We sell traditional tin toys through museum shops and gift catalogues, and the range lacks a figure that moves by itself. We want a delivery man walking between the shafts of a two-wheeled covered cart, for indoor floors and tables.

1. Set down on a smooth floor, it runs forward unaided, and the man's legs step as it goes.
2. One start gives a run of at least 4 m. It never travels faster than 0.5 m/s, so that the steps can be seen.
3. It is started by hand, with no batteries. The steady effort is no more than 3 N. It survives a 20 N jerk at the point where the hand's effort enters.
4. Children will also push it along the floor by hand. That must do no harm and must not feel blocked.
5. It fits our standard gift box, 160 × 65 × 110 mm inside, with the legs in any position.
6. It weighs no more than 120 g.
7. It is for ages eight and up and has to pass EN 71. No metal or paint may contain lead.
8. We expect to sell 40,000 a year.
9. Factory cost is to stay under €5, painted and assembled.

We are a medium-sized toy and giftware maker. Between our own shop and our regular suppliers we can get moulding, woodwork, machining, casting, presswork, wire goods, gears, small springs, printing, plating and painting. Assembly is by hand at benches with simple presses.

The designer's answer:

**1. What one start has to pay for**

I planned on a mass of 82 g, but the pieces as drawn add up to about 94 g, or 0.92 N. If the feet bear a sixth of that at a friction of 0.3, they drag with 0.92 / 6 × 0.3 = 0.046 N. Over 4 m that costs 0.18 J. Air, bearings and slip also take a share, so I aim to store about three times as much, 0.5 J. The hard load is the 20 N jerk.

**2. A flywheel, not a mainspring**

A mainspring needs a barrel, a key, a gear train and a governor to hold the speed down. That is a dozen precise pieces, and the €5 aim rules it out. A flywheel needs three: wheel, spindle and pulley. A loose string is wound on the pulley and pulled right off. The groove takes about 200 mm of 0.8 mm string, so a 3 N pull puts in 3 × 0.2 = 0.6 J.

The flywheel is zinc, 35 mm across and 6 mm wide, with a heavy rim and a 2 mm web. It weighs about 30 g and has an inertia of about 5.4 × 10⁻⁶ kg m². At 4,000 rpm (419 rad/s) it holds ½ × 5.4 × 10⁻⁶ × 419² = 0.47 J.

**3. From 4,000 rpm to walking pace**

- *Flywheel on the axle:* with 40 mm wheels, 0.5 m/s is only 239 rpm, and the flywheel would store under 2 mJ.
- *One gear pair:* a ratio near 26 needs some 260 teeth against a ten-tooth pinion, too fine for a toy.
- *Chosen:* the spindle lies on top of both wheel rims and drives them by friction. The ratio is 40 / 1.52 = 26.3.

The cart moves at the spindle's surface speed, π × 1.52 × 4,000 / 60 = 320 mm/s. A 3 mm spindle would give 0.63 m/s, which is too fast.

The wheel also sets the room for the flywheel, whose edge passes over the axle with 2.2 mm to spare. With 30 mm wheels and the same gap it could be only 25 mm across, with about a quarter of the inertia.

**4. A grip that lets go**

In round holes, the pressure on the rims would depend on hole positions and wheel run-out. So the spindle floats in upright slots, 1.72 mm wide, with 0.5 mm free below and 0.8 mm above. Only the weight of the 33 g rotor presses it down, and upright flanks cannot wedge it. When a child pushes the cart, the spindle slips at about 0.1 N and the wheels keep turning.

**5. The spindle against the jerk**

The string pulls 10.6 mm outside the wall's inner face. The bending stress is 20 × 10.6 / (π × 1.52³ / 32) = 615 N/mm². Mild steel would bend. Boron steel 23MnB4 at 38 HRC has a strength of about 1,200 N/mm².

**6. Cart and shafts**

The cart is a painted steel box, 56 mm long and 35 mm wide. Its 0.5 mm side walls run down to tapered brackets that carry the axle; end walls and roof are 0.3 mm. The axle is a straight 2.02 mm spring-steel wire. Both wheels are pressed on until its ends meet the floors of their blind bores, so its length sets the track at 43 mm and the end play at 0.6 mm.

The cart sits 9° nose up, which brings straight shafts from the low cart up to the man's hip, 48 mm above the floor. The shafts are strips of 3 × 0.8 mm set on edge, 14 times as stiff against sagging as the same strips laid flat.

**7. Making him step**

Cranks and rods from the axle would give strictly alternate steps, but they add pieces and load the friction drive. I let the floor move the legs instead.

Two pins, 12 mm apart, hold the man upright between the shafts. The legs hang on the rear one, so with the leg upright the toe lies about 12 mm ahead of its pivot. As the floor draws a planted foot back from upright, the man rises a little over 1 mm on that toe, which frees the other foot. Hung on the front pin, the toe would stand right below its pivot, and the man would sink instead.

At 15° back the toe comes under the rear pin, and his weight no longer helps the leg forward. So at 9° the leg lands on the tail of a light torsion spring, which throws it forward. The hard stops are 15° back and 20° forward. A brass bush keeps each 0.5 mm leg square on the pin and carries the spring.

**8. A man in two shells**

Head, cap and smock are pressed together in each half, from 0.35 mm sheet. Three tabs and the cross wires join the halves. The arms are separate, because they stand off from the smock to reach the shafts.

**9. Processes at 40,000 a year**

- *Sheet pieces:* stamped from DC01 steel. Each keeps one thickness, and tabs replace screws. Side wall, end wall, shaft and leg each serve twice, which saves dies.
- *Wheels and flywheel:* die-cast zinc with 3° draft. Treads and flywheel rim are skimmed true to their bores.
- *Pins, bushes and spindle blank:* cold-headed, which forms the shoulders without turning.
- *Pulley:* turned from unleaded S235.
- *Axle, hem wire and springs:* made from wire; the axle is cut and ground, the hem wire cut, the springs coiled.

**What each axis needs and gets**

| Axis | Needs | Gets |
|---|---|---|
| Spindle | 0.5 J from a 3 N pull | 0.6 J, less friction |
| Wheels | 0.046 N for the feet | 0.3 × 0.32 N = 0.10 N, about 0.09 N after rubbing in the slots |
| Hips | a light return forward | spring of about 1.3 N mm per radian, to be measured |

The bearings are plain: axle and spindle run in pierced holes and slots, the legs on brass bushes.

**Bought in**

Wire, strip, bar, zinc, paint and string. There are no cables or hoses.

**Assembly, stacked from the left side**

1. Join left shaft and side wall; add both end walls and the left arm.
2. Fit the hip pin and back pin and rivet their left ends. They guide what follows.
3. Add the left torso half and the shoulder pin.
4. Thread on the legs, each with its bush and spring.
5. Close the man with the right half, fold its tabs and clinch the hem wire.
6. Stand the spindle, with its flywheel, in the slot.
7. Add right shaft, side wall and arm; bend the tabs and rivet.
8. Lift the spindle and push the axle through with its right wheel on; press on the left wheel and the pulley.
9. Fit the roof and bend the side walls' four tabs over it.

Service is a drop of oil at axle and hips. Spindle and rims stay dry. Rivets and press fits are not meant to be undone.

**Check against the brief**

1. *Runs and steps:* to be tested. Nothing links the legs, so they may fall out of turn, and on a slick floor the heels may only slide. To draw an upright leg back, the floor must hold the toe with a friction of about 12 / 46 = 0.26, plus a little for the spring, so the 0.3 I count on is barely enough: the toe's lead has to be cut or the soles given more grip, within what the drive can pull.
2. *4 m run:* to be tested; I expect about 5 m. *Under 0.5 m/s:* met with a 3 N pull, 0.36 m/s even without losses; missed if the string is pulled steadily with about 6 N or more. So before release the pulley, now pressed on, must be made to slip on the spindle without coming off, at a pull of about 4 N with the groove full. The string's lever is 4.3 mm there and about 3.7 mm on average, so that stores at most 4 × 0.2 × 4.3 / 3.7 = 0.93 J and gives 0.45 m/s; the grip has to be tested under harder pulls.
3. *No batteries, 3 N effort:* met by layout; the speed reached is to be tested. *20 N jerk:* met at the spindle for a single jerk, 615 against about 1,200 N/mm²; its sharp shoulder at the wall, a notch left out of that sum, needs a radius and a trial under repeated jerks; the press fits and the thin walls are to be tested.
4. *Pushed by hand, not blocked:* met, the spindle slips at about 0.1 N at a friction of 0.3. *No harm:* missed, since a hand that presses on the man and swerves can bend a leg.
5. *Box:* met, 137 mm at full stride, 54 mm over the pulley, 99 mm high.
6. *Mass:* met by estimate, 94 g (rotor 33, wheels and axle 11, cart with shafts 31, man 19), possibly 75 to 115 g; to be weighed.
7. *No lead:* met by the materials specified. *EN 71:* to be tested.
8. *40,000 a year:* the processes suit it; whether the benches keep up isn't shown, and the assembly time has to be worked out.
9. *€5:* not costed; pieces, dies, painting and assembly must be priced before release. The three-piece drive, floor-driven legs and shared stampings serve it.

The weak spot is the flat leg. With the cart held, a side force of about 1.7 N at the toe bends it (9 × 0.5² / 6 × 200 N/mm² over 43 mm). I chose it for the thin, flat look, and it can be bent back, but a child's push must do no harm, so the legs need thicker sheet before release. How thick has to be found by swerving the toy with a hand on the man; heavier legs may also want a stronger spring. Drive is also thin on slippery rims: at a friction of 0.2 the spindle gives 0.06 N against the 0.046 N needed. Legs of 1 mm sheet would together weigh about 4 g more, nearly all of it on the feet, and raise that need by 0.04 × 0.3 = 0.012 N to 0.058 N, which leaves the drive almost nothing to spare on such rims, so they should be no thicker than the swerving shows. The rims' friction has to be measured too, and the treads roughened if it is that low. The model has none of these changes yet: it still shows the 0.5 mm legs with their toes 12 mm ahead, the spindle's sharp shoulder and the pressed-on pulley that is not made to slip.

design.py (build123d, millimetres) builds the pieces and their assembly, and ends with product, the parts list, where each made piece names the folder of its shop programs. Its other words: bodies: what moves as one, the first standing still; joins: how the copies of a body hold; joints: a tree, each at 0 in the pose drawn; holds_by: the pair that keeps a setting, or hand, or load; stops: copies that meet at the end of a range; couples: gears, screws, belts and cables; followers: pushed along until they touch; rolls: how it runs on the floor; springs: their two ends; order: each copy with the way it comes from, and how far; show: about six seconds of the product at work; along: threaded on before the wire is fixed; bends: pressed aside as the other moves; yearly: how many are made in a year; spec: the ratings, loads, sizes and flows of such a product.

FILE: design.py
"""A tinplate delivery man between the shafts of a covered cart.

A loose string, wound on the pulley and pulled right off, spins the flywheel; it is not drawn. The spindle lies on
both wheel rims and drives them by friction, and the cart pushes the man ahead. The floor works his legs: a planted
foot is drawn back and lifts him on its toe, until the leg rebounds from the tail of its hair spring; he drops onto the
other foot, and the spring swings the first one forward again.
"""
import functools
import math

from build123d import *


TIN = 0.3  # roof and end walls
SIDE_T = 0.5  # side walls: their brackets bear a knock on the wheel
ARM_T = 0.5
DRAWN = 0.35
FOLD_R, SIDE_FOLD_R = TIN / 2, SIDE_T / 2  # inside radius of a tab: half its thickness
TAB_GAP = 0.03  # under a tab that is bent down
PIN_WIRE = 1.2  # the hem wire, and the tenons of the three pins
PIN_BODY = 1.6  # hip pin and back pin, between their shoulders
SHOULDER_BODY = 2
WHEEL_BORE, PULLEY_BORE, FLY_BORE, PRESS = 2, 1.5, 2.5, 0.02  # reamed hubs, and what the ground seats have more
AXLE_D, SPINDLE_D, FLY_SEAT = WHEEL_BORE + PRESS, PULLEY_BORE + PRESS, FLY_BORE + PRESS
REAM_STOCK, DRILL_POINT = 0.15, 0.4
LEAD_IN, POINT_L = 0.3, 0.8  # at the mouth of a bore; the length of a shaft's point
SKIM = 0.25  # turned off the treads and the flywheel's rim
PLAY = 0.2  # of a wire in a pierced hole
PIN_HOLE, PIN_SEAT = PIN_WIRE + PLAY, PIN_WIRE + PLAY / 2
DRAFT = 3  # degrees, on the zinc castings

# Wheels
WHEEL_D = 40
TRACK = 43
RIM_W, RIM_DEPTH, RIM_EDGE = 2, 2.1, 0.7
SPOKES, SPOKE_W, SPOKE_T = 6, 1.6, 1.5
HUB_D, HUB_W, HUB_EDGE, HUB_DISH = 6.6, 2.6, 0.5, 0.2
BOSS_D, BOSS_OUT, BOSS_EDGE = 3.8, 1.9, 0.3
NUB_D, NUB_H = 2.2, 0.6
BOSS_IN, BOSS_IN_D = 3.7, 4.6  # leaves the axle 0.3 of end play each way
WHEEL_BORE_L = 4.8  # blind: the axle's end stops on its floor
AXLE_END = TRACK / 2 - BOSS_IN + WHEEL_BORE_L
SPOKE_ANGLES = (-8, 12)  # left and right wheel, as they sit on the axle

# Cart: along it from the axle (negative is forward), and up from the axle
TILT = 9  # nose up
CART_L, CART_W, CORNER_R = 56, 35, 0.6
INSIDE = CART_W / 2 - SIDE_T
EAVE, ROOF_RISE, ROOF_OVER, ROOF_END, ROOF_CORNER = 43.5, 4.4, 1.0, 0.4, 0.8
SILL = [(28, 12), (22, 10.4), (15.5, 7), (3.8, -2)]  # lower edge of a side, from its end to the bracket's tip
WINDOW, WINDOW_AT, WINDOW_R = 10.4, 13, 1.5  # octagon, across flats
# The spindle floats in upright slots, whose flanks can't wedge it: it slips on the rims when the cart is pushed by hand
SPINDLE_AT = (WHEEL_D + SPINDLE_D) / 2
SLOT_BELOW, SLOT_ABOVE = 0.5, 0.8  # free under and over the spindle
END_AT, END_SILL = 26.3, 13.2
TAB_W, TAB_L, TAB_SLOT = 3.2, 1.9, (3.8, 0.6)
END_TABS = (19.7, 38.5)
ROOF_TABS, ROOF_SLOT_W = 19.5, 1
CLASP_AT, CLASP_W, CLASP_UP, CLASP_CUT, CLASP_GAP = 18.3, 2.6, 1.1, 0.55, 0.1
ROOF_R = ((CART_W / 2) ** 2 + ROOF_RISE ** 2) / (2 * ROOF_RISE)
ROOF_AXIS = EAVE + ROOF_RISE - ROOF_R
EAVE_ANGLE = math.degrees(math.asin(CART_W / 2 / ROOF_R))
ROOF_ANGLE = math.degrees(math.asin((CART_W / 2 + ROOF_OVER) / ROOF_R))
ROOF_SLOT_ANGLE = math.degrees(math.asin((CART_W - SIDE_T) / 2 / (ROOF_R + TIN / 2)))

# Shafts
SHAFT_T, SHAFT_H, SHAFT_AT, SHAFT_TIP, SHAFT_CORNER = 0.8, 3, 14.8, -96.5, 0.5
NOTCH, NOTCH_W, NOTCH_R = 0.5, CLASP_W + 0.2, 0.3  # its corners locate the shaft on a clasp of the side wall
HIP_AT, BACK_PIN_AT = -88.5, -76.5

# Flywheel and pulley
FLY_D, FLY_W = 35, 6
FLY_RIM, FLY_WEB, FLY_HUB_D, FLY_HUB_L, FLY_EDGE = 7, 2, 5.4, 12, 0.7
PULLEY_D, PULLEY_W, PULLEY_IN = 9.4, 5.2, 25
PULLEY_CORE, GROOVE_W, PULLEY_EDGE = 5, 3, 0.3
PULLEY_BORE_L = 4  # the spindle's end stops in the drill's point
SPINDLE_WIRE, SPINDLE_PASS, SPINDLE_FLANGE = 2.7, FLY_BORE - 0.1, (4, 1.4)  # left and right of the flywheel, and its stop
SPINDLE_RIGHT, SEAT_CONE, END_PLAY = 24, 1, 0.25
SPINDLE_LEFT = PULLEY_IN + PULLEY_BORE_L + DRILL_POINT * (1 - (SPINDLE_D - 2 * LEAD_IN) / (PULLEY_BORE - REAM_STOCK))

# Legs: they hang on the back pin, and swing between the hip pin and the hem wire
SWING_BACK, SWING_FORE = 15, 20  # degrees to the stops
SWING_BUFFER = 9  # here a leg meets its spring's tail, which throws it back before the floor can hold it on the stop
LEFT_SWING, RIGHT_SWING = 6, -7
LEG_Y = 5
LEG_T, LEG_PLAY = 0.5, 0.15
BUSH_D, BUSH_BORE, BUSH_HEAD, BUSH_BEAD = 2.4, PIN_BODY + 0.1, (3.2, 4.6), (3.2, 0.3)
SPRING_WIRE, SPRING_R, SPRING_PITCH, SPRING_COILS = 0.3, 1.9, 0.95, 3  # whole coils; 1.3 N mm a radian
SPRING_Y, SPRING_ARM, SPRING_TIP, SPRING_BEND_R = 9.4, 6, 2, 0.7  # the coil fills the room between smock and leg
HAIRPIN_Y, TAIL_FLAT = 2.4, 1.4  # the tail slants inward through the leg, between two flat ends
HAIRPIN_R, HAIRPIN_L = (PIN_BODY + SPRING_WIRE) / 2 + 0.05, 2  # the tail's end, round the hip pin
SPRING_FREE, SPRING_HOLE = -11, 0.6  # the swing at which it is free; it works to both sides

# The man: rearward and up from the hip; depth is outward from his seam
SMOCK = [  # height, front, back, depth, lean of the section at the seam
    (-17, -5.4, 25.6, 10.8, 0.1), (-9, -5.6, 25.4, 10.8, 0.1), (-2, -5.7, 25, 10.7, 0.1), (5, -5.4, 23, 10.4, 0.5),
    (12, -4.2, 20.1, 10, 1.3), (19, -3.2, 17, 9.2, 1.8), (24.5, -2.6, 14.7, 8.3, 1.9), (28.5, -2, 12.9, 7.6, 1.9),
    (31.2, -0.8, 11.3, 5.9, 1.7), (33, 1, 9.6, 3.9, 1.2), (34.2, 2.8, 7.8, 2, 0.8)]
HEAD = [
    (31, 1.8, 8.6, 3, 0.6), (32.7, 1.8, 8.4, 3, 0.6), (34.2, 1.6, 8.4, 3, 0.6), (35.3, 0.3, 8.4, 3.3, 0.8), (36.4, -1, 8.5, 3.7, 0.9), (37.8, -1.1, 9, 4, 0.8),
    (39.7, -1, 9.7, 4.3, 0.7), (42, -1, 10, 4.3, 0.6), (45, -0.4, 9.7, 4, 0.6), (47, 1.2, 8.8, 3.1, 0.6)]
SWELLS = {  # turned forms: foot (rearward, up, depth), lean of the axis to the rear, [(radius, height), ...], edge radius
    "cap": ((5.1, 44.4, -0.4), 4, [(5.3, 0), (5.4, 1.5), (5, 2.2), (5.3, 5), (1.5, 5.4)], 0.7),
    "peak": ((1.2, 44.5, -1.2), -3, [(3, 0), (6.4, 0.5), (2, 3.1)], 0.55),
    "nose": ((-1.1, 40, -0.5), 17, [(0.9, 0), (2.2, 0.6), (0.9, 4.3)], 0.6),
    "ear": ((4, 40, 3.6), 12, [(0.7, 0), (1.3, 1.3), (1.5, 3), (0.9, 3.9)], 0.9),
    "collar": ((5.2, 31.2, -0.4), 8, [(3, -1.5), (6, 0.3), (3.9, 4.2), (2, 4.4)], 0.6),
    "knot": ((-1.3, 29.2, -0.3), 28, [(1, 0), (2.6, 0.9), (2.6, 2.7), (1, 3.8)], 0.8),
    "bow": ((-1.4, 25.2, -0.3), 4, [(1, 0), (2.9, 0.9), (2.8, 3), (1.4, 4.9)], 0.8)}
CHEST = [(-6.8, -7), (-6.9, -2), (-6.5, 5), (-5.7, 12), (-4.6, 19), (-3.7, 24)]  # the trimmed edge, from the hem over the head and back
PROFILE = [
    (-4.9, 25.8), (-4.4, 29), (-3.8, 31.4), (-1.4, 33.4), (0.5, 34.2), (-1.7, 35.6), (-1.8, 37.4), (-2.2, 38.6), (-2, 39.4), (-3.7, 40.8), (-1.8, 43.9),
    (-4.9, 44.4), (-4.4, 45.8), (-0.6, 47.6), (-0.3, 50.4), (5.5, 50.3), (11.2, 49.6), (11, 44.3), (10.2, 39.3), (9.3, 36.2)]
BACK = [(11.5, 32.8), (13.6, 29), (15.9, 24.5), (18.4, 19), (21.4, 12), (24.2, 5), (26.3, -2), (26.6, -6.2)]
HEM = [(22, -6.8), (17.5, -8.7), (12, -10.8), (6.5, -11.8), (1.5, -11.7), (-3, -9.4)]
TRIM_R = 0.4  # the trim leaves a narrow flange at the seam
SMOCK_FOOT_R, HEAD_FOOT_R, FOOT_SINK = 4 * DRAWN, 2 * DRAWN, 0.01  # where the forms run into the flange
CAM_LEAN, CAM_PLAY = 14, 0.4
DIE_MIDDLE, DIE_PLATE = (10, 23), (60, 78, 12)
SEAM_TABS = [  # edge, height, lap on the flange, slope of the smock
    (CHEST, -2.8, 0.15, 76), (BACK, 22, 0.3, 71),
    (BACK, 1, 0.1, 75)]
SEAM_TAB_W, SEAM_TAB_L, SEAM_TAB_ROOT = 3, 2, 0.2
SHOULDER, PAD_D, PAD_DEPTH = (5.4, 27), 4.4, 8.6
HEM_WIRE_AT, HEM_WIRE_Y = (0.6, -8.6), 9.3
CLINCH, CLINCH_WAY, CLINCH_L, CLINCH_R = 55, -22, 4, 1.2
RIVET_HEAD = (2.2, 0.5)
SHOULDER_Y, HAND_Y = PAD_DEPTH + 0.05, INSIDE + 0.05
ARM_FORM = [  # height, middle, depth of its inner face, radius of the section
    (32, 5.5, SHOULDER_Y, 60), (29, 5.5, SHOULDER_Y, 60), (26.5, 5.6, SHOULDER_Y, 60), (24, 5.9, 9, 20), (20, 6.7, 10.3, 9), (15.5, 7.3, 11.8, 7),
    (11.5, 6.2, 13.5, 7), (7.5, 3.4, 15.7, 7), (4.5, 1, 16.9, 12), (2, 0.1, HAND_Y, 60), (-1, 0, HAND_Y, 60), (-4, 0, HAND_Y, 60)]
ARM_SPAN, ARM_HOLES = 5.5, [(0, 0), SHOULDER]
SLEEVE_FRONT = [(2.5, 27), (3.1, 21), (4.6, 14), (2.2, 8.6), (-1.5, 4.3)]
HAND = [(-1.1, 3.3), (-2.3, 0.6), (-1.6, -1.8), (0.6, -2.3), (2.2, -0.6), (1.8, 2.4)]
SLEEVE_BACK = [(2.7, 2.7), (7, 7.2), (10.3, 12.6), (10, 19), (8.5, 27)]
SLEEVE_TOP = (5.5, 30)

# A leg: rearward and up from the back pin
LEG_FRONT = [(-10.2, -8), (-10.1, -14), (-9.4, -21), (-8.4, -30.5), (-8.3, -40.6)]
SHOE = [(-8, -41.1), (-9.9, -43), (-14, -44.3), (-12.1, -45.7), (-9, -45.5), (-3.8, -43.6), (-3.3, -45), (0.2, -45), (0.2, -41.4)]
LEG_BACK = [(1, -40.6), (1, -33.5), (-0.3, -25), (-0.4, -19), (1.4, -10)]
LEG_TOP = [(4.5, 2.4), (-11.6, 9.5), (-12.4, -2)]  # its hook comes down on the hip pin
LEG_NOTCH_R, LEG_NOTCH_W, BUSH_HOLE = 12.4, 3.4, BUSH_D + 0.05  # an arc that takes the hip pin and the hem wire
TAIL_GAP_FROM, TAIL_GAP_PLAY, TAIL_GAP_R = 5.2, 0.4, 0.8  # along the spring's tail from the coil, and under it at the forward stop

CART = Pos(0, 0, WHEEL_D / 2) * Rot(0, TILT, 0)
UPRIGHT = Rot(90, 0, 0)  # stands a flat piece up with its face to the left
HIP = (CART * Pos(HIP_AT, 0, SHAFT_AT)).position
MAN = Pos(HIP) * UPRIGHT
BACK_PIN = tuple((MAN.inverse() * CART * Pos(BACK_PIN_AT, 0, SHAFT_AT)).position)[:2]


def polar(radius, degrees):
    return Vector(radius * math.cos(math.radians(degrees)), radius * math.sin(math.radians(degrees)))


def bearing(vector):
    return math.degrees(math.atan2(vector.Y, vector.X))


def tab(root, width, runs, thickness=TIN):
    """A round-ended tab that leaves root along its z. runs: (straight length, bend after it toward root's y[, its middle radius])."""
    with BuildPart() as strip:
        for length, angle, *radius in runs:
            with BuildSketch(root):
                Rectangle(width, thickness)
            extrude(amount=length)
            root = root.offset(length)
            if angle:
                way = math.copysign(1, angle)
                hinge = Axis(root.origin + root.y_dir * way * max([thickness, *radius]), root.x_dir * -way)
                with BuildSketch(root):
                    Rectangle(width, thickness)
                revolve(axis=hinge, revolution_arc=abs(angle))
                root = Plane(Face.make_rect(width, thickness, root).rotate(hinge, abs(angle)).center(), root.x_dir, root.z_dir.rotate(hinge, abs(angle)))
        tip = [e for e in strip.edges() if abs(e.length - thickness) < 1e-4 and abs((e.center() - root.origin).dot(root.z_dir)) < 1e-4]
        fillet(tip, tab_corner(width, length))
    return strip.part


def tab_corner(width, length):
    return min(width / 3, 0.8 * length)


def developed(runs, thickness=TIN):
    return sum(length + math.radians(abs(angle)) * max([thickness, *radius]) for length, angle, *radius in runs)


def unbent(runs, thickness=TIN):
    """The same tab before its last bend is made."""
    return [*runs[:-2], (developed(runs[-2:], thickness), 0)]


END_TAB = [(SIDE_T + TAB_GAP - FOLD_R, 90), (TAB_L, 0)]
ROOF_TAB = [(0.55, 90 - EAVE_ANGLE + 1), (TAB_L, 0)]
CLASP = [(0.1, 90), (SHAFT_T + TAB_GAP - 2 * SIDE_FOLD_R, 90), (CLASP_UP, 0)]
CLASP_ROOT = SHAFT_AT - SHAFT_H / 2 + NOTCH - CLASP_GAP + SIDE_FOLD_R + CLASP[0][0]
CLASP_L = developed(CLASP, SIDE_T)


def octagon():
    with BuildSketch() as opening:
        with Locations((0, WINDOW_AT)):
            RegularPolygon(WINDOW / 2, 8, major_radius=False, rotation=22.5)
        fillet(opening.vertices(), WINDOW_R)
    return opening.sketch


def side_plate():
    with BuildSketch() as plate:
        half = [(CART_L / 2, EAVE), *SILL]
        Polygon(*[(-u, w) for u, w in half], *half[::-1], align=None)
        fillet(plate.vertices(), CORNER_R)
        Circle((AXLE_D + PLAY) / 2, mode=Mode.SUBTRACT)
        add(octagon(), mode=Mode.SUBTRACT)
        with Locations((0, SPINDLE_AT + (SLOT_ABOVE - SLOT_BELOW) / 2)):
            SlotOverall(SPINDLE_D + SLOT_BELOW + SLOT_ABOVE, SPINDLE_D + PLAY, rotation=90, mode=Mode.SUBTRACT)
        with Locations(*[(end * END_AT, w) for end in (-1, 1) for w in END_TABS]):
            SlotOverall(*TAB_SLOT, rotation=90, mode=Mode.SUBTRACT)
        with Locations(*[(end * CLASP_AT, CLASP_ROOT - (CLASP_L + CLASP_CUT) / 2) for end in (-1, 1)]):
            add(clasp_window(), mode=Mode.SUBTRACT)
    return plate.sketch


def clasp_window():
    with BuildSketch() as window:
        Rectangle(CLASP_W + 2 * CLASP_CUT, CLASP_L + CLASP_CUT)
        fillet(window.vertices().group_by(Axis.Y)[0], tab_corner(CLASP_W, CLASP_UP) + CLASP_CUT)
    return window.sketch


def make_side_wall(fitted=True):
    """Tabs at the eave hold the roof; two lanced clasps carry the shaft."""
    with BuildPart() as wall:
        extrude(side_plate(), SIDE_T, dir=(0, 0, 1))
        roof_tab, clasp = (runs if fitted else unbent(runs, SIDE_T) for runs in (ROOF_TAB, CLASP))
        for end in (-1, 1):
            add(tab(Plane((end * ROOF_TABS, EAVE, SIDE_T / 2), (1, 0, 0), (0, 1, 0)), TAB_W, roof_tab, SIDE_T))
            add(tab(Plane((end * CLASP_AT, CLASP_ROOT, SIDE_T / 2), (-1, 0, 0), (0, -1, 0)), CLASP_W, clasp, SIDE_T))
    return wall.part


def end_plate():
    with BuildSketch() as plate:
        with Locations((0, ROOF_AXIS)):
            Circle(ROOF_R)
        with Locations((0, END_SILL)):
            Rectangle(2 * INSIDE, ROOF_R + EAVE, align=(Align.CENTER, Align.MIN), mode=Mode.INTERSECT)
        with Locations((0, END_SILL)):
            Rectangle(2 * INSIDE, EAVE - END_SILL, align=(Align.CENTER, Align.MIN))
        with Locations(*[(side * INSIDE, SHAFT_AT + TAB_GAP - 1) for side in (-1, 1)]):
            RectangleRounded(2 * (SHAFT_T + 0.2), SHAFT_H + 2, FOLD_R, mode=Mode.SUBTRACT)
    return plate.sketch


def make_end_wall(fitted=True):
    """Front and back; the notches hold the shafts down."""
    with BuildPart() as wall:
        extrude(end_plate(), TIN / 2, both=True)
        for side in (-1, 1):
            for height in END_TABS:
                add(tab(Plane((side * INSIDE, height, 0), (0, -side, 0), (side, 0, 0)), TAB_W, END_TAB if fitted else unbent(END_TAB)))
    return wall.part


def make_roof():
    """Its origin lies on the axis of the arch."""
    with BuildPart() as roof:
        with BuildSketch(Plane.XZ.rotated((-ROOF_ANGLE, 0, 0))):
            with Locations((0, ROOF_R + TIN / 2)):
                Rectangle(CART_L + 2 * ROOF_END, TIN)
        revolve(axis=Axis.X, revolution_arc=2 * ROOF_ANGLE)
        fillet(roof.edges().group_by(SortBy.LENGTH)[0], ROOF_CORNER)
        for side in (-1, 1):
            with BuildSketch(Plane.XY.rotated((side * ROOF_SLOT_ANGLE, 0, 0)).offset(ROOF_R)):
                with GridLocations(2 * ROOF_TABS, 0, 2, 1):
                    SlotOverall(TAB_W + ROOF_SLOT_W, ROOF_SLOT_W)
            extrude(amount=1, both=True, mode=Mode.SUBTRACT)
    return roof.part


def shaft_plate():
    with BuildSketch() as strip:
        with Locations(((SHAFT_TIP + CART_L / 2) / 2, 0)):
            RectangleRounded(CART_L / 2 - SHAFT_TIP, SHAFT_H, SHAFT_CORNER)
        with Locations((-CLASP_AT, -SHAFT_H / 2), (CLASP_AT, -SHAFT_H / 2)):
            RectangleRounded(NOTCH_W, 2 * NOTCH, NOTCH_R, mode=Mode.SUBTRACT)
        with Locations((HIP_AT, 0), (BACK_PIN_AT, 0)):
            Circle(PIN_SEAT / 2, mode=Mode.SUBTRACT)
    return strip.sketch


def make_shaft():
    with BuildPart() as shaft:
        extrude(shaft_plate(), SHAFT_T / 2, both=True)
    return shaft.part


def taper(height):
    return height * math.tan(math.radians(DRAFT))


def make_wheel(machined=True):
    """+z is outward; the long boss runs against the side wall. The tread is turned true to the bore."""
    with BuildPart() as wheel:
        with BuildSketch(Plane.XZ) as section:
            out, inside = WHEEL_D / 2 + SKIM, WHEEL_D / 2 - RIM_DEPTH
            lean = taper(RIM_W / 2)
            Polygon((inside, 0), (inside + lean, -RIM_W / 2), (out - lean, -RIM_W / 2), (out, 0), (out - lean, RIM_W / 2), (inside + lean, RIM_W / 2), align=None)
            fillet([v for v in section.vertices() if abs(v.Y) > RIM_W / 4], RIM_EDGE)
            Polygon((0, -BOSS_IN), (BOSS_IN_D / 2 - taper(BOSS_IN), -BOSS_IN), (BOSS_IN_D / 2, -HUB_W / 2), (HUB_D / 2 - HUB_EDGE, HUB_DISH - HUB_W / 2), (HUB_D / 2, 0),
                    (HUB_D / 2 - HUB_EDGE, HUB_W / 2 - HUB_DISH), (BOSS_D / 2, HUB_W / 2), (BOSS_D / 2 - BOSS_EDGE, BOSS_OUT), (0, BOSS_OUT), align=None)
        revolve(axis=Axis.Z)
        add(rivet_head(Plane.XY.offset(BOSS_OUT), NUB_D, NUB_H))
        for k in range(SPOKES):
            way = polar(1, 90 + k * 360 / SPOKES)
            with BuildSketch(Plane(way * BOSS_D / 2, way.cross(Vector(0, 0, 1)), way)):
                Ellipse(SPOKE_W / 2, SPOKE_T / 2)
            extrude(amount=(WHEEL_D - RIM_DEPTH - BOSS_D) / 2)
        if machined:
            Cylinder(WHEEL_D / 2, 3 * BOSS_IN, mode=Mode.INTERSECT)
            add(reamed_bore(-BOSS_IN, WHEEL_BORE_L - BOSS_IN, WHEEL_BORE), mode=Mode.SUBTRACT)
    return wheel.part


def reamed_bore(mouth, end, diameter):
    """A hub's bore along z, with a lead-in at its mouth."""
    with BuildPart() as bore:
        with BuildSketch(Plane.XZ):
            way = math.copysign(LEAD_IN, end - mouth)
            Polygon((0, mouth), (diameter / 2 + LEAD_IN, mouth), (diameter / 2, mouth + way), (diameter / 2, end), (0, end), align=None)
        revolve(axis=Axis.Z)
    return bore.part


def make_flywheel(machined=True):
    """Rim and bore are cut in one chucking, which balances it."""
    with BuildPart() as flywheel:
        with BuildSketch(Plane.XZ) as section:
            out, inside = FLY_D / 2 + SKIM + taper(FLY_W / 2), FLY_D / 2 - FLY_RIM
            Polygon((0, 0), (out, 0), (out - taper(FLY_W / 2), FLY_W / 2), (inside + taper(FLY_W), FLY_W / 2), (inside, FLY_WEB / 2),
                    (FLY_HUB_D / 2, FLY_WEB / 2), (FLY_HUB_D / 2 - taper(FLY_HUB_L / 2), FLY_HUB_L / 2), (0, FLY_HUB_L / 2), align=None)
            fillet([v for v in section.vertices() if v.X > 0 and 0 < v.Y < FLY_HUB_L / 2 - 0.1], FLY_EDGE)
            mirror(about=Plane.XZ)
        revolve(axis=Axis.Z)
        if machined:
            Cylinder(FLY_D / 2, 2 * FLY_HUB_L, mode=Mode.INTERSECT)
            add(reamed_bore(FLY_HUB_L / 2, -FLY_HUB_L / 2, FLY_BORE), mode=Mode.SUBTRACT)
    return flywheel.part


def make_pulley():
    """The blind bore opens at z = 0."""
    with BuildPart() as pulley:
        Cylinder(PULLEY_D / 2, PULLEY_W, align=(Align.CENTER, Align.CENTER, Align.MAX))
        chamfer(pulley.edges().filter_by(GeomType.CIRCLE), PULLEY_EDGE)
        with BuildSketch(Plane.XZ):
            with Locations((PULLEY_CORE / 2, -PULLEY_W / 2)):
                SlotOverall(PULLEY_D, GROOVE_W, align=(Align.MIN, Align.CENTER))
        revolve(axis=Axis.Z, mode=Mode.SUBTRACT)
        add(reamed_bore(0, -PULLEY_BORE_L, PULLEY_BORE), mode=Mode.SUBTRACT)
        with Locations((0, 0, -PULLEY_BORE_L)):
            Cone(0, (PULLEY_BORE - REAM_STOCK) / 2, DRILL_POINT, align=(Align.CENTER, Align.CENTER, Align.MAX), mode=Mode.SUBTRACT)
    return pulley.part


def wire(corners, diameter, radius):
    """Round wire through the corners, bent to one centre-line radius."""
    with BuildPart() as bent:
        with BuildLine() as path:
            if len(corners) > 2:
                FilletPolyline(*corners, radius=radius)
            else:
                Line(*corners)
        with BuildSketch(Plane(corners[0], z_dir=Vector(corners[1]) - Vector(corners[0]))):
            Circle(diameter / 2)
        sweep(path=path.wire())
    return bent.part


def turned(profile):
    """A round piece along z, from its radii and heights."""
    with BuildPart() as piece:
        with BuildSketch(Plane.XZ):
            Polygon((0, profile[0][1]), *profile, (0, profile[-1][1]), align=None)
        revolve(axis=Axis.Z)
    return piece.part


def point(diameter, end):
    """The pointed end of a shaft, in the order of rising z."""
    corners = [(diameter / 2, end - math.copysign(POINT_L, end)), (diameter / 2 - LEAD_IN, end)]
    return corners if end > 0 else corners[::-1]


def spindle_profile():
    """From the right end to the pulley's. Two shoulders run between the walls, and the flywheel is pressed against a flange."""
    shoulder, hub, (flange_d, flange_l) = INSIDE - END_PLAY, FLY_HUB_L / 2, SPINDLE_FLANGE
    steps = [(SPINDLE_D, -shoulder), (SPINDLE_PASS, -shoulder), (SPINDLE_PASS, -hub - SEAT_CONE), (FLY_SEAT, -hub), (FLY_SEAT, hub), (flange_d, hub),
             (flange_d, hub + flange_l), (SPINDLE_WIRE, hub + flange_l), (SPINDLE_WIRE, shoulder), (SPINDLE_D, shoulder)]
    return [*point(SPINDLE_D, -SPINDLE_RIGHT), *[(diameter / 2, z) for diameter, z in steps], *point(SPINDLE_D, SPINDLE_LEFT)]


def make_spindle():
    with BuildPart() as spindle:
        add(turned(spindle_profile()))
    return spindle.part


def axle_profile():
    return [*point(AXLE_D, -AXLE_END), *point(AXLE_D, AXLE_END)]


def make_axle():
    """Straight hard wire. Its length sets the track, as both wheels are pressed home on its ends."""
    with BuildPart() as axle:
        add(turned(axle_profile()))
    return axle.part


def rivet_head(seat, diameter, height):
    with BuildPart() as head:
        with BuildSketch(seat):
            Circle(diameter / 2)
        extrude(amount=height)
        fillet(head.faces().sort_by(Axis(seat.origin, seat.z_dir))[-1].edges(), min(0.7 * height, 0.4))
    return head.part


def tail_length(head, wire_d):
    """The wire that makes a riveted head."""
    return rivet_head(Plane.XY, *head).volume / (math.pi * wire_d ** 2 / 4)


def spring_path(swing):
    """The left spring about the back pin: the corners of its tail, the coil's first angle and its sweep, and the corners of its arm."""
    pin = -Vector(BACK_PIN)
    start = bearing(pin) + math.degrees(math.acos((SPRING_R + HAIRPIN_R) / pin.length))
    wound = 360 * (SPRING_COILS + 1) + 180 + swing - start
    last = polar(SPRING_R, start + wound) + (0, 0, SPRING_Y - SPRING_PITCH * wound / 360)
    elbow = last + polar(SPRING_ARM, 270 + swing)
    end, root = pin - polar(HAIRPIN_R, start) + (0, 0, HAIRPIN_Y), polar(SPRING_R, start) + (0, 0, SPRING_Y)
    tail = [end, end + polar(TAIL_FLAT, start + 90), root - polar(TAIL_FLAT, start + 90), root]
    return tail, start, wound, [last, elbow, Vector(elbow.X, elbow.Y, SPRING_TIP)]


def hair_spring(swing):
    """A torsion spring round the hip bush's head. Its arm hooks through the leg; its tail is the leg's buffer, and is bent back round the hip pin."""
    tail, start, wound, arm = spring_path(swing)
    coil = Helix(SPRING_PITCH, SPRING_PITCH * wound / 360, SPRING_R, (0, 0, SPRING_Y), mode=Mode.PRIVATE).rotate(Axis.Z, start)
    with BuildPart() as spring:
        with BuildSketch(Plane(tail[-1], z_dir=tail[-1] - tail[-2])):
            Circle(SPRING_WIRE / 2)
        sweep(path=coil, is_frenet=True)
        mirror(about=Plane.XY.offset(SPRING_Y), mode=Mode.REPLACE)
        add(wire(tail, SPRING_WIRE, SPRING_BEND_R))
        with BuildSketch(Plane(tail[0], z_dir=tail[0] - tail[1])):
            Circle(SPRING_WIRE / 2)
        revolve(axis=Axis(-Vector(BACK_PIN), (0, 0, 1)), revolution_arc=180)
        turn = tail[0] + polar(2 * HAIRPIN_R, start)
        add(wire([turn, turn + polar(HAIRPIN_L, start + 90)], SPRING_WIRE, 0))
        add(wire(arm, SPRING_WIRE, SPRING_BEND_R))
    return spring.part


def make_left_spring():
    return hair_spring(LEFT_SWING)


def make_right_spring():
    with BuildPart() as spring:
        add(hair_spring(RIGHT_SWING))
        mirror(about=Plane.XY, mode=Mode.REPLACE)
    return spring.part


def notch_end(place, diameter):
    """The angle about the back pin between a wire and the centre of the notch's end that it meets."""
    reach, slack = (Vector(place) - Vector(BACK_PIN)).length, (LEG_NOTCH_W - diameter) / 2
    return math.degrees(math.acos((reach ** 2 + LEG_NOTCH_R ** 2 - slack ** 2) / (2 * reach * LEG_NOTCH_R)))


def tail_gap():
    """Where the spring's tail passes through the leg. It opens into the notch, and its upper edge lands on the tail."""
    start = spring_path(0)[1]
    upper, lower = ([polar(SPRING_R + under, start - swing) + polar(along, start - swing - 90) for along in (TAIL_GAP_FROM, LEG_NOTCH_R)]
                    for swing, under in ((SWING_BUFFER, -SPRING_WIRE / 2), (-SWING_FORE, SPRING_WIRE / 2 + TAIL_GAP_PLAY)))
    with BuildSketch() as gap:
        Polygon(*upper, *lower[::-1], align=None)
        fillet(gap.vertices().sort_by_distance((0, 0, 0))[:2], TAIL_GAP_R)
    return gap.sketch


def leg_plate():
    with BuildSketch() as leg:
        with BuildLine():
            Spline(*LEG_FRONT)
            FilletPolyline(LEG_FRONT[-1], *SHOE, LEG_BACK[0], radius=[0.3, 5, 0.6, 2.5, 6, 0.2, 0.4, 0.5, 0.3])
            Spline(*LEG_BACK)
            FilletPolyline(LEG_BACK[-1], *LEG_TOP, LEG_FRONT[0], radius=[2.6, 1.5, 1])
        make_face()
        top = bearing(-Vector(BACK_PIN)) - SWING_BACK + notch_end((0, 0), PIN_BODY)
        bottom = bearing(Vector(HEM_WIRE_AT) - Vector(BACK_PIN)) % 360 + SWING_FORE - notch_end(HEM_WIRE_AT, PIN_WIRE)
        SlotArc(CenterArc((0, 0), LEG_NOTCH_R, top, bottom - top), LEG_NOTCH_W, mode=Mode.SUBTRACT)
        lips = [leg.vertices().sort_by_distance(polar(LEG_NOTCH_R + LEG_NOTCH_W / 2, end))[0] for end in (top, bottom - 10)]
        fillet(lips, 0.3)
        add(tail_gap(), mode=Mode.SUBTRACT)
        fillet([v for v in leg.vertices(Select.LAST) if Vector(v).length > LEG_NOTCH_R - LEG_NOTCH_W], TAIL_GAP_R)
        Circle(BUSH_HOLE / 2, mode=Mode.SUBTRACT)
        with Locations((-SPRING_R, -SPRING_ARM)):
            Circle(SPRING_HOLE / 2, mode=Mode.SUBTRACT)
    return leg.sketch


def make_leg():
    with BuildPart() as leg:
        extrude(leg_plate(), LEG_T / 2, both=True)
    return leg.part


def even(rows, count=18):
    """Rows at even heights, on curves that pass through the given ones and never overshoot them."""
    rates = [[(v - u) / (b[0] - a[0]) for u, v in zip(a, b)] for a, b in zip(rows, rows[1:])]
    slopes = [rates[0], *([2 * p * q / (p + q) if p * q > 0 else 0 for p, q in zip(a, b)] for a, b in zip(rates, rates[1:])), rates[-1]]
    for i in range(count):
        height = rows[0][0] + (rows[-1][0] - rows[0][0]) * i / (count - 1)
        k = sum(row[0] < height for row in rows[1:-1])
        step = rows[k + 1][0] - rows[k][0]
        t = (height - rows[k][0]) / step
        yield [(1 + 2 * t) * (1 - t) ** 2 * a + t * (1 - t) ** 2 * step * p + t * t * (3 - 2 * t) * b + t * t * (t - 1) * step * q
               for a, b, p, q in zip(rows[k], rows[k + 1], slopes[k], slopes[k + 1])]


def relief(rows, wall, foot_r):
    """A lofted swelling through rows, less wall all over, that runs into the flange with foot_r. Its flat back lies behind the seam."""
    rows, behind, steps = list(even(rows, 24)), 1, 12
    radius, level = foot_r + wall, DRAWN - wall - FOOT_SINK

    def point(row, t):
        height, front, back, depth, lean = row
        crest = 4 * (depth + behind) / 3
        weights = ((1 - t) ** 3, 3 * t * (1 - t) ** 2, 3 * t * t * (1 - t), t ** 3)
        return Vector(sum(w * x for w, x in zip(weights, (front, front + lean, back - lean, back))), height, (weights[1] + weights[2]) * crest - behind)

    def skin(k, t):
        """A point of the section, and the centre of the foot's arc if that began there."""
        across = (point(rows[k], t + 0.001) - point(rows[k], t - 0.001)).normalized()
        rise = point(rows[min(k + 1, len(rows) - 1)], t) - point(rows[max(k - 1, 0)], t)
        inward = Vector(across.Z, 0, -across.X)
        place = point(rows[k], t) + inward * wall * math.hypot(1, rise.dot(inward) / rise.Y)
        return place, place - inward * radius

    sections = []
    for k in range(len(rows)):
        low, high = 0, 0.5
        while high - low > 1e-7:
            middle = (low + high) / 2
            low, high = (middle, high) if skin(k, middle)[1].Z < level + radius else (low, middle)
        feet = []
        for place, centre in (skin(k, low), skin(k, 1 - low)):
            toe = centre - (0, 0, radius)
            feet.append([toe - (0, 0, behind), toe, centre + ((place + toe) / 2 - centre).normalized() * radius, place])
        front, back = feet[0], feet[1][::-1]
        dome = [skin(k, low + (1 - 2 * low) * i / steps)[0] for i in range(steps + 1)]
        sections.append(Wire([Edge.make_line(*front[:2]), Edge.make_three_point_arc(*front[1:]), Edge.make_spline(dome, parameters=list(range(steps + 1))),
                              Edge.make_three_point_arc(*back[:3]), Edge.make_line(*back[2:]), Edge.make_line(back[3], front[0])]))
    return Solid.make_loft(sections)


def swell(foot, lean, profile, radius, wall):
    """A turned swelling, less wall all over. Where it stands on the flange it has a rounded foot."""
    with BuildPart() as form:
        with BuildSketch() as section:
            Polygon(*profile, *[(-r, h) for r, h in profile[::-1]], align=None)
            fillet(section.vertices(), radius)
            if wall:
                offset(amount=-wall)
            split(bisect_by=Plane.YZ)
        revolve(axis=Axis.Y)
    level = DRAWN - wall - FOOT_SINK
    with BuildPart() as swelling:
        add(Pos(foot) * Rot(0, 0, -lean) * Rot(0, 90, 0) * form.part)
        if foot[2] < level:
            with Locations((*foot[:2], level)):
                Box(20, 20, 8, align=(Align.CENTER, Align.CENTER, Align.MAX))
            fillet(swelling.faces().filter_by(Plane.XY).sort_by(Axis.Z)[-1].inner_wires().edges(), HEAD_FOOT_R + wall)
    return swelling.part


@functools.cache
def torso_form(wall):
    """The left half of the man as a solid on a plate: his outside with no wall, the punch with a wall of tin."""
    with BuildPart() as form:
        with Locations((*DIE_MIDDLE, DRAWN - wall)):
            Box(*DIE_PLATE, align=(Align.CENTER, Align.CENTER, Align.MAX))
        add(relief(SMOCK, wall, SMOCK_FOOT_R))
        add(relief(HEAD, wall, HEAD_FOOT_R))
        for name in SWELLS:
            add(swell(*SWELLS[name], wall))
        with Locations((*SHOULDER, PAD_DEPTH - wall)):
            Cone(PAD_D / 2 + 2.5 - 0.4 * wall, PAD_D / 2 - 0.4 * wall, 3.5, align=(Align.CENTER, Align.CENTER, Align.MAX))
    return form.part


def torso_outline():
    with BuildSketch() as outline:
        with BuildLine():
            Spline(*CHEST)
            FilletPolyline(CHEST[-1], *PROFILE, BACK[0], radius=TRIM_R)
            Spline(*BACK)
            Spline(BACK[-1], *HEM, CHEST[0])
        make_face()
    return outline.sketch


def torso_holes():
    """Each hole's axis and diameter. Those on the sloping front are pierced by a cam, and are wider for it."""
    for place, lean, diameter in [((0, 0), CAM_LEAN, PIN_BODY + CAM_PLAY), (HEM_WIRE_AT, CAM_LEAN, PIN_WIRE + CAM_PLAY),
                                  (BACK_PIN, 0, PIN_BODY + PLAY), (SHOULDER, 0, PIN_HOLE)]:
        faces = [max(p.Z for p, _ in torso_form(wall).find_intersection_points(Axis(place, (0, 0, 1)))) for wall in (0, DRAWN)]
        yield Axis((*place, sum(faces) / 2), Vector(0, 0, 1).rotate(Axis.Y, -lean)), diameter


@functools.cache
def make_left_torso():
    """Head, cap, collar, neckerchief and smock in one pressing, with a narrow flange at the seam."""
    with BuildPart() as half:
        add(torso_form(0))
        add(torso_form(DRAWN), mode=Mode.SUBTRACT)
        extrude(torso_outline(), 15, both=True, mode=Mode.INTERSECT)
        for axis, diameter in torso_holes():
            with BuildSketch(Plane(axis.position, z_dir=axis.direction)):
                Circle(diameter / 2)
            extrude(amount=1.5, both=True, mode=Mode.SUBTRACT)
    return half.part


def seam_tabs():
    """Each tab's root in the right half's flange, and its runs."""
    for edge, height, lap, slope in SEAM_TABS:
        trim = Edge.make_spline([Vector(p) for p in edge])
        place = trim.find_intersection_points(Axis((0, height, 0), (1, 0, 0)))[0]
        along = trim.tangent_at(place)
        root = Plane(place - (0, 0, DRAWN / 2), -along, (-along.Y, along.X, 0)).offset(-SEAM_TAB_ROOT)
        yield root, [(SEAM_TAB_ROOT, 90), (TAB_GAP, 90), (lap, -slope, SMOCK_FOOT_R - TAB_GAP - DRAWN / 2), (SEAM_TAB_L, 0)]


def make_right_torso(fitted=True):
    """The left half mirrored, with three tabs that fold round its flange and lie on its smock."""
    with BuildPart() as half:
        add(make_left_torso())
        mirror(about=Plane.XY, mode=Mode.REPLACE)
        for root, runs in seam_tabs():
            add(tab(root, SEAM_TAB_W, runs if fitted else [(developed(runs, DRAWN), 0)], DRAWN))
    return half.part


def arm_form(near, far):
    """The body between two faces that lie near and far above the arm's inner face."""
    sections = []
    for k, (height, middle, depth, radius) in enumerate(ARM_FORM):
        above, below = ARM_FORM[max(k - 1, 0)], ARM_FORM[min(k + 1, len(ARM_FORM) - 1)]
        steep = math.hypot(1, (above[2] - below[2]) / (above[0] - below[0]))
        arcs = [[Vector(middle + x, height, depth - radius + math.sqrt((radius + ARM_T * steep * (lift > 0)) ** 2 - x * x) + lift - ARM_T * (lift > 0))
                 for x in (-ARM_SPAN, 0, ARM_SPAN)] for lift in (near, far)]
        sections.append(Wire([Edge.make_three_point_arc(*arcs[0]), Edge.make_line(arcs[0][2], arcs[1][2]),
                              Edge.make_three_point_arc(*arcs[1][::-1]), Edge.make_line(arcs[1][0], arcs[0][0])]))
    return Solid.make_loft(sections)


def arm_outline():
    with BuildSketch() as outline:
        with BuildLine():
            Spline(*SLEEVE_FRONT)
            FilletPolyline(SLEEVE_FRONT[-1], *HAND, SLEEVE_BACK[0], radius=[0.5, 2, 1.5, 1.5, 1.5, 0.3])
            Spline(*SLEEVE_BACK)
            ThreePointArc(SLEEVE_BACK[-1], SLEEVE_TOP, SLEEVE_FRONT[0])
        make_face()
    return outline.sketch


@functools.cache
def make_left_arm():
    with BuildPart() as arm:
        add(arm_form(0, ARM_T))
        extrude(arm_outline(), 25, both=True, mode=Mode.INTERSECT)
        with BuildSketch():
            with Locations(*ARM_HOLES):
                Circle(PIN_HOLE / 2)
        extrude(amount=25, mode=Mode.SUBTRACT)
    return arm.part


def make_right_arm():
    with BuildPart() as arm:
        add(make_left_arm())
        mirror(about=Plane.XY, mode=Mode.REPLACE)
    return arm.part


def cross_pin(body_d, shoulder, grip, fitted):
    """A shouldered pin along z. Each pointed tenon is spun over what it holds with about 250 N, which clamps that against the shoulder."""
    end = shoulder + grip + (0 if fitted else tail_length(RIVET_HEAD, PIN_WIRE) + LEAD_IN / 2)
    with BuildPart() as pin:
        Cylinder(body_d / 2, 2 * shoulder)
        Cylinder(PIN_WIRE / 2, 2 * end)
        if fitted:
            for side in (-1, 1):
                add(rivet_head(Plane((0, 0, side * end), z_dir=(0, 0, side)), *RIVET_HEAD))
        else:
            chamfer([e for e in pin.edges().filter_by(GeomType.CIRCLE) if abs(e.arc_center.Z) > shoulder + grip], LEAD_IN)
    return pin.part


def make_hip_pin(fitted=True):
    """Through hands, shafts and smock; the legs' hooks stop on it."""
    return cross_pin(PIN_BODY, INSIDE - SHAFT_T, SHAFT_T + HAND_Y - INSIDE + ARM_T, fitted)


def make_back_pin(fitted=True):
    """Through shafts and smock; it keeps the man upright, and the legs hang on it."""
    return cross_pin(PIN_BODY, INSIDE - SHAFT_T, SHAFT_T, fitted)


def make_shoulder_pin(fitted=True):
    """Its stout body stands between the two halves, and takes the force of riveting."""
    return cross_pin(SHOULDER_BODY, PAD_DEPTH - DRAWN, DRAWN + SHOULDER_Y - PAD_DEPTH + ARM_T, fitted)


def make_hem_wire(fitted=True):
    """Ties the halves at the hem and stops the legs' forward swing; both ends are clinched to the rear."""
    leg = polar(CLINCH_L, 90 - CLINCH)
    tip = polar(leg.X, CLINCH_WAY)
    clinched = wire([(tip.X, tip.Y, -HEM_WIRE_Y - leg.Y), (0, 0, -HEM_WIRE_Y), (0, 0, HEM_WIRE_Y), (tip.X, tip.Y, HEM_WIRE_Y + leg.Y)], PIN_WIRE, CLINCH_R)
    length = clinched.volume / (math.pi * PIN_WIRE ** 2 / 4)
    return clinched if fitted else wire([(0, 0, -length / 2), (0, 0, length / 2)], PIN_WIRE, 0)


BUSH_L = LEG_Y + LEG_T / 2 - LEG_PLAY
BUSH_BLANK_L = BUSH_L + BUSH_BEAD[1] * (BUSH_BEAD[0] ** 2 - BUSH_D ** 2) / (BUSH_D ** 2 - BUSH_BORE ** 2)


def make_hip_bush(fitted=True):
    """An eyelet that keeps a leg square on the back pin, spaces it and carries its spring; it is upset into a bead behind the leg."""
    with BuildPart() as bush:
        Cylinder(BUSH_D / 2, BUSH_L if fitted else BUSH_BLANK_L, align=(Align.CENTER, Align.CENTER, Align.MAX))
        add(rivet_head(Plane.XY, *BUSH_HEAD))
        if fitted:
            with Locations((0, 0, -LEG_T)):
                Cylinder(BUSH_BEAD[0] / 2, BUSH_BEAD[1], align=(Align.CENTER, Align.CENTER, Align.MAX))
        Hole(BUSH_BORE / 2)
        with Locations((0, 0, BUSH_HEAD[1])):
            Cone(BUSH_BORE / 2, BUSH_BORE / 2 + LEAD_IN, LEAD_IN, align=(Align.CENTER, Align.CENTER, Align.MAX), mode=Mode.SUBTRACT)
    return bush.part


def piece(name, material, finish, **more):
    return {name: {"folder": name.lower().replace(" ", "_"), "material": material, "finish": finish, **more}}


def spot(place, x=0, y=0, z=0):
    return list((place * Pos(x, y, z)).position)


def way(place, x, y, z):
    return list(Vector(spot(place, x, y, z)) - Vector(spot(place)))

TINPLATE, WIRE, HARD_WIRE = "steel DC01", "cold-heading steel C10C", "spring steel"
SPINDLE_STEEL, PULLEY_STEEL = "bolt steel 23MnB4", "mild steel S235"
RED, DARK, BLUE, FAWN = "#d2503f paint", "#4d5055 paint", "#6589b8 paint", "#d39a76 paint"
LEFT, RIGHT, ACROSS = [0, -1, 0], [0, 1, 0], [0, 1, 0]
SPINDLE = CART * Pos(0, 0, SPINDLE_AT)
LEGS = MAN * Pos(BACK_PIN)
SWINGS = {"left": LEFT_SWING, "right": RIGHT_SWING}
STEP = 25  # what the cart rolls while the legs change places

if __name__ == "__main__":
    side_wall, end_wall, shaft, wheel, leg = make_side_wall(), make_end_wall(), make_shaft(), make_wheel(), make_leg()
    hip_bush = make_hip_bush()
    assembly = Compound(children=[
        *[CART * Rot(0, 0, turn) * Pos(0, -INSIDE, 0) * UPRIGHT * side_wall for turn in (0, 180)],  # Side wall
        *[CART * Rot(0, 0, turn) * Pos(0, -END_AT, 0) * UPRIGHT * end_wall for turn in (-90, 90)],  # End wall
        CART * Pos(0, 0, ROOF_AXIS) * make_roof(),  # Roof-1
        *[CART * Pos(0, side * (INSIDE - SHAFT_T / 2), SHAFT_AT) * UPRIGHT * shaft for side in (-1, 1)],  # Shaft
        CART * UPRIGHT * make_axle(),  # Axle-1
        *[Pos(0, side * TRACK / 2, WHEEL_D / 2) * Rot(0, angle, 0) * Rot(-90 * side, 0, 0) * wheel for side, angle in zip((-1, 1), SPOKE_ANGLES)],  # Wheel
        SPINDLE * UPRIGHT * make_spindle(),  # Spindle-1
        SPINDLE * UPRIGHT * make_flywheel(),  # Flywheel-1
        SPINDLE * Pos(0, -PULLEY_IN, 0) * Rot(-90, 0, 0) * make_pulley(),  # Pulley-1
        *[LEGS * Pos(0, 0, -side * LEG_Y) * Rot(0, 0, swing) * leg for side, swing in ((-1, LEFT_SWING), (1, RIGHT_SWING))],  # Leg
        LEGS * make_left_spring(),  # Left spring-1
        LEGS * make_right_spring(),  # Right spring-1
        MAN * make_left_torso(),  # Left torso-1
        MAN * make_right_torso(),  # Right torso-1
        MAN * make_left_arm(),  # Left arm-1
        MAN * make_right_arm(),  # Right arm-1
        MAN * make_hip_pin(),  # Hip pin-1
        LEGS * make_back_pin(),  # Back pin-1
        MAN * Pos(SHOULDER) * make_shoulder_pin(),  # Shoulder pin-1
        MAN * Pos(HEM_WIRE_AT) * make_hem_wire(),  # Hem wire-1
        *[LEGS * Rot(90 + 90 * side, 0, 0) * Pos(0, 0, LEG_Y + LEG_T / 2) * hip_bush for side in (-1, 1)],  # Hip bush
    ])

product = {
    "name": "Flywheel-driven tinplate delivery man with cart",
    "yearly": 40000,
    "pieces": {  # a toy: no leaded alloy or paint anywhere
        **piece("Side wall", TINPLATE, RED, set=True),
        **piece("End wall", TINPLATE, RED, set=True),
        **piece("Roof", TINPLATE, DARK),
        **piece("Shaft", TINPLATE, DARK),
        **piece("Wheel", "zinc", "zinc"),
        **piece("Axle", HARD_WIRE, "steel"),
        **piece("Spindle", SPINDLE_STEEL, "blackened steel"),
        **piece("Flywheel", "zinc", "zinc"),
        **piece("Pulley", PULLEY_STEEL, "zinc steel"),
        **piece("Leg", TINPLATE, FAWN),
        **piece("Left spring", HARD_WIRE, "blackened steel", flexible=True),
        **piece("Right spring", HARD_WIRE, "blackened steel", flexible=True),
        **piece("Left torso", TINPLATE, BLUE),
        **piece("Right torso", TINPLATE, BLUE, set=True),
        **piece("Left arm", TINPLATE, BLUE),
        **piece("Right arm", TINPLATE, BLUE),
        **piece("Hip pin", WIRE, "zinc steel", set=True),
        **piece("Back pin", WIRE, "zinc steel", set=True),
        **piece("Shoulder pin", WIRE, "zinc steel", set=True),
        **piece("Hem wire", WIRE, "zinc steel", set=True),
        **piece("Hip bush", "brass C260", "brass", set=True),
    },
    "bodies": {
        "cart": ["Side wall-1", "Side wall-2"],
        "flywheel": ["Spindle-1", "Flywheel-1", "Pulley-1"],
        "wheels": ["Axle-1", "Wheel-1", "Wheel-2"],
        "left leg": ["Leg-1", "Hip bush-1"],
        "right leg": ["Leg-2", "Hip bush-2"],
    },
    "joins": [
        *[[f"End wall-{end}", f"Side wall-{side}", "stake"] for end in (1, 2) for side in (1, 2)],
        *[[f"Side wall-{side}", held, "stake"] for side in (1, 2) for held in ("Roof-1", f"Shaft-{side}")],
        *[[hub, "Spindle-1", "press"] for hub in ("Flywheel-1", "Pulley-1")],
        *[[wheel, "Axle-1", "press"] for wheel in ("Wheel-1", "Wheel-2")],
        ["Right torso-1", "Left torso-1", "stake"],
        *[[f"Hip bush-{side}", f"Leg-{side}", "stake"] for side in (1, 2)],
        *[[pin, arm, "stake"] for pin in ("Hip pin-1", "Shoulder pin-1") for arm in ("Left arm-1", "Right arm-1")],
        *[[pin, shaft, "stake"] for pin in ("Hip pin-1", "Back pin-1") for shaft in ("Shaft-1", "Shaft-2")],
        *[[pin, half, "stake"] for pin in ("Hem wire-1", "Shoulder pin-1") for half in ("Left torso-1", "Right torso-1")],
    ],
    "joints": [
        {"name": "spindle", "type": "turn-slide", "on": "cart", "moves": "flywheel", "at": spot(SPINDLE), "axis": way(CART, 0, 0, 1), "about": ACROSS,
         "range": {"slide": [0, SLOT_ABOVE]}},
        {"name": "axle", "type": "hinge", "on": "cart", "moves": "wheels", "at": spot(CART), "axis": ACROSS},
        *[{"name": f"{name} hip", "type": "hinge", "on": "cart", "moves": f"{name} leg", "at": spot(LEGS, z=side * LEG_Y), "axis": LEFT,
           "range": [-SWING_FORE - swing, SWING_BACK - swing], "holds_by": "load"} for (name, swing), side in zip(SWINGS.items(), (1, -1))],
    ],
    "stops": [{"joint": f"{name} hip", "at": end - swing, "between": [f"Leg-{k}", stop]}
              for k, (name, swing) in enumerate(SWINGS.items(), 1) for end, stop in ((SWING_BACK, "Hip pin-1"), (-SWING_FORE, "Hem wire-1"))],
    "springs": [{"copy": f"{name.title()} spring-1", "from": ["cart", spot(LEGS, tail[0].X, tail[0].Y, side * tail[0].Z)],
                 "to": [f"{name} leg", spot(LEGS, arm[-1].X, arm[-1].Y, side * arm[-1].Z)]}
                for (name, swing), side in zip(SWINGS.items(), (1, -1)) for tail, _, _, arm in [spring_path(swing)]],
    "bends": [[f"{name.title()} spring-1", f"Leg-{k}"] for k, name in enumerate(SWINGS, 1)],
    # There is no motor, and so no drive: the hand starts the flywheel. At a friction of 0.3 the spindle slips at 1.7 mN m on the axle,
    # where the feet ask 0.8. It lies on both rims, at 26.3 to 1; one rim is named
    "couples": [{"follows": "axle", "drive": "spindle.turn", "friction": True, "between": ["Wheel-2", "Spindle-1"]}],
    "followers": [{"joint": "spindle.slide", "between": ["Spindle-1", "Wheel-2"], "toward": -1}],  # by the flywheel's weight
    "rolls": {"along": [-1, 0, 0], "wheels": [["axle", "Wheel-1"], ["axle", "Wheel-2"]], "driven_by": "axle"},  # the feet bear a sixth of the weight
    "order": [  # stacked from the left side to the right, all along y but for the roof
        {"put": ["Shaft-1"]},
        {"put": ["Side wall-1"], "from": LEFT, "travel": 10},
        {"put": ["End wall-1", "End wall-2"], "from": RIGHT, "travel": 45},
        {"put": ["Left arm-1"], "from": LEFT, "travel": 15},
        {"put": ["Hip pin-1", "Back pin-1"], "from": RIGHT, "travel": 45},  # riveted at the left at once: they stand as pilots for the rest
        {"put": ["Left torso-1"], "from": RIGHT, "travel": 40},
        {"put": ["Shoulder pin-1"], "from": RIGHT, "travel": 25},
        {"group": "left leg", "steps": [
            {"put": ["Leg-1"]}, {"put": ["Hip bush-1"], "from": LEFT, "travel": 10}, {"put": ["Left spring-1"], "from": LEFT, "travel": 15}]},
        {"put": ["@left leg"], "from": RIGHT, "travel": 35},
        {"group": "right leg", "steps": [
            {"put": ["Leg-2"]}, {"put": ["Hip bush-2"], "from": RIGHT, "travel": 10}, {"put": ["Right spring-1"], "from": RIGHT, "travel": 15}]},
        {"put": ["@right leg"], "from": RIGHT, "travel": 25},
        {"put": ["Right torso-1"], "from": RIGHT, "travel": 30},
        {"put": ["Hem wire-1"], "from": RIGHT, "travel": 35},
        {"group": "flywheel", "steps": [{"put": ["Spindle-1"]}, {"put": ["Flywheel-1"], "from": RIGHT, "travel": 35}]},
        {"put": ["@flywheel"], "from": RIGHT, "travel": 55},
        {"put": ["Shaft-2"], "from": RIGHT, "travel": 20},
        {"put": ["Side wall-2"], "from": RIGHT, "travel": 20},
        {"put": ["Right arm-1"], "from": RIGHT, "travel": 20},
        {"group": "axle", "steps": [{"put": ["Axle-1"]}, {"put": ["Wheel-2"], "from": RIGHT, "travel": 10}]},
        {"put": ["@axle"], "from": RIGHT, "travel": 50},
        {"put": ["Wheel-1"], "from": LEFT, "travel": 20},
        {"put": ["Pulley-1"], "from": LEFT, "travel": 15},
        {"put": ["Roof-1"], "from": way(CART, 0, 0, 1), "travel": 15},
    ],
    "show": [
        {"move": {"spindle.turn": math.degrees(2 * (k + 1) * STEP / SPINDLE_D), "left hip": (-SWING_FORE, SWING_BUFFER)[k % 2] - LEFT_SWING,
                  "right hip": (SWING_BUFFER, -SWING_FORE)[k % 2] - RIGHT_SWING}, "seconds": 0.4 + 0.02 * k, "steady": True} for k in range(12)],
    "spec": {
        "grams": 82,
        "loads": [{"on": "Pulley-1", "newtons": 20, "way": [0, 0, 1]}],  # a jerk on the string; a steady pull is 3
    },
}
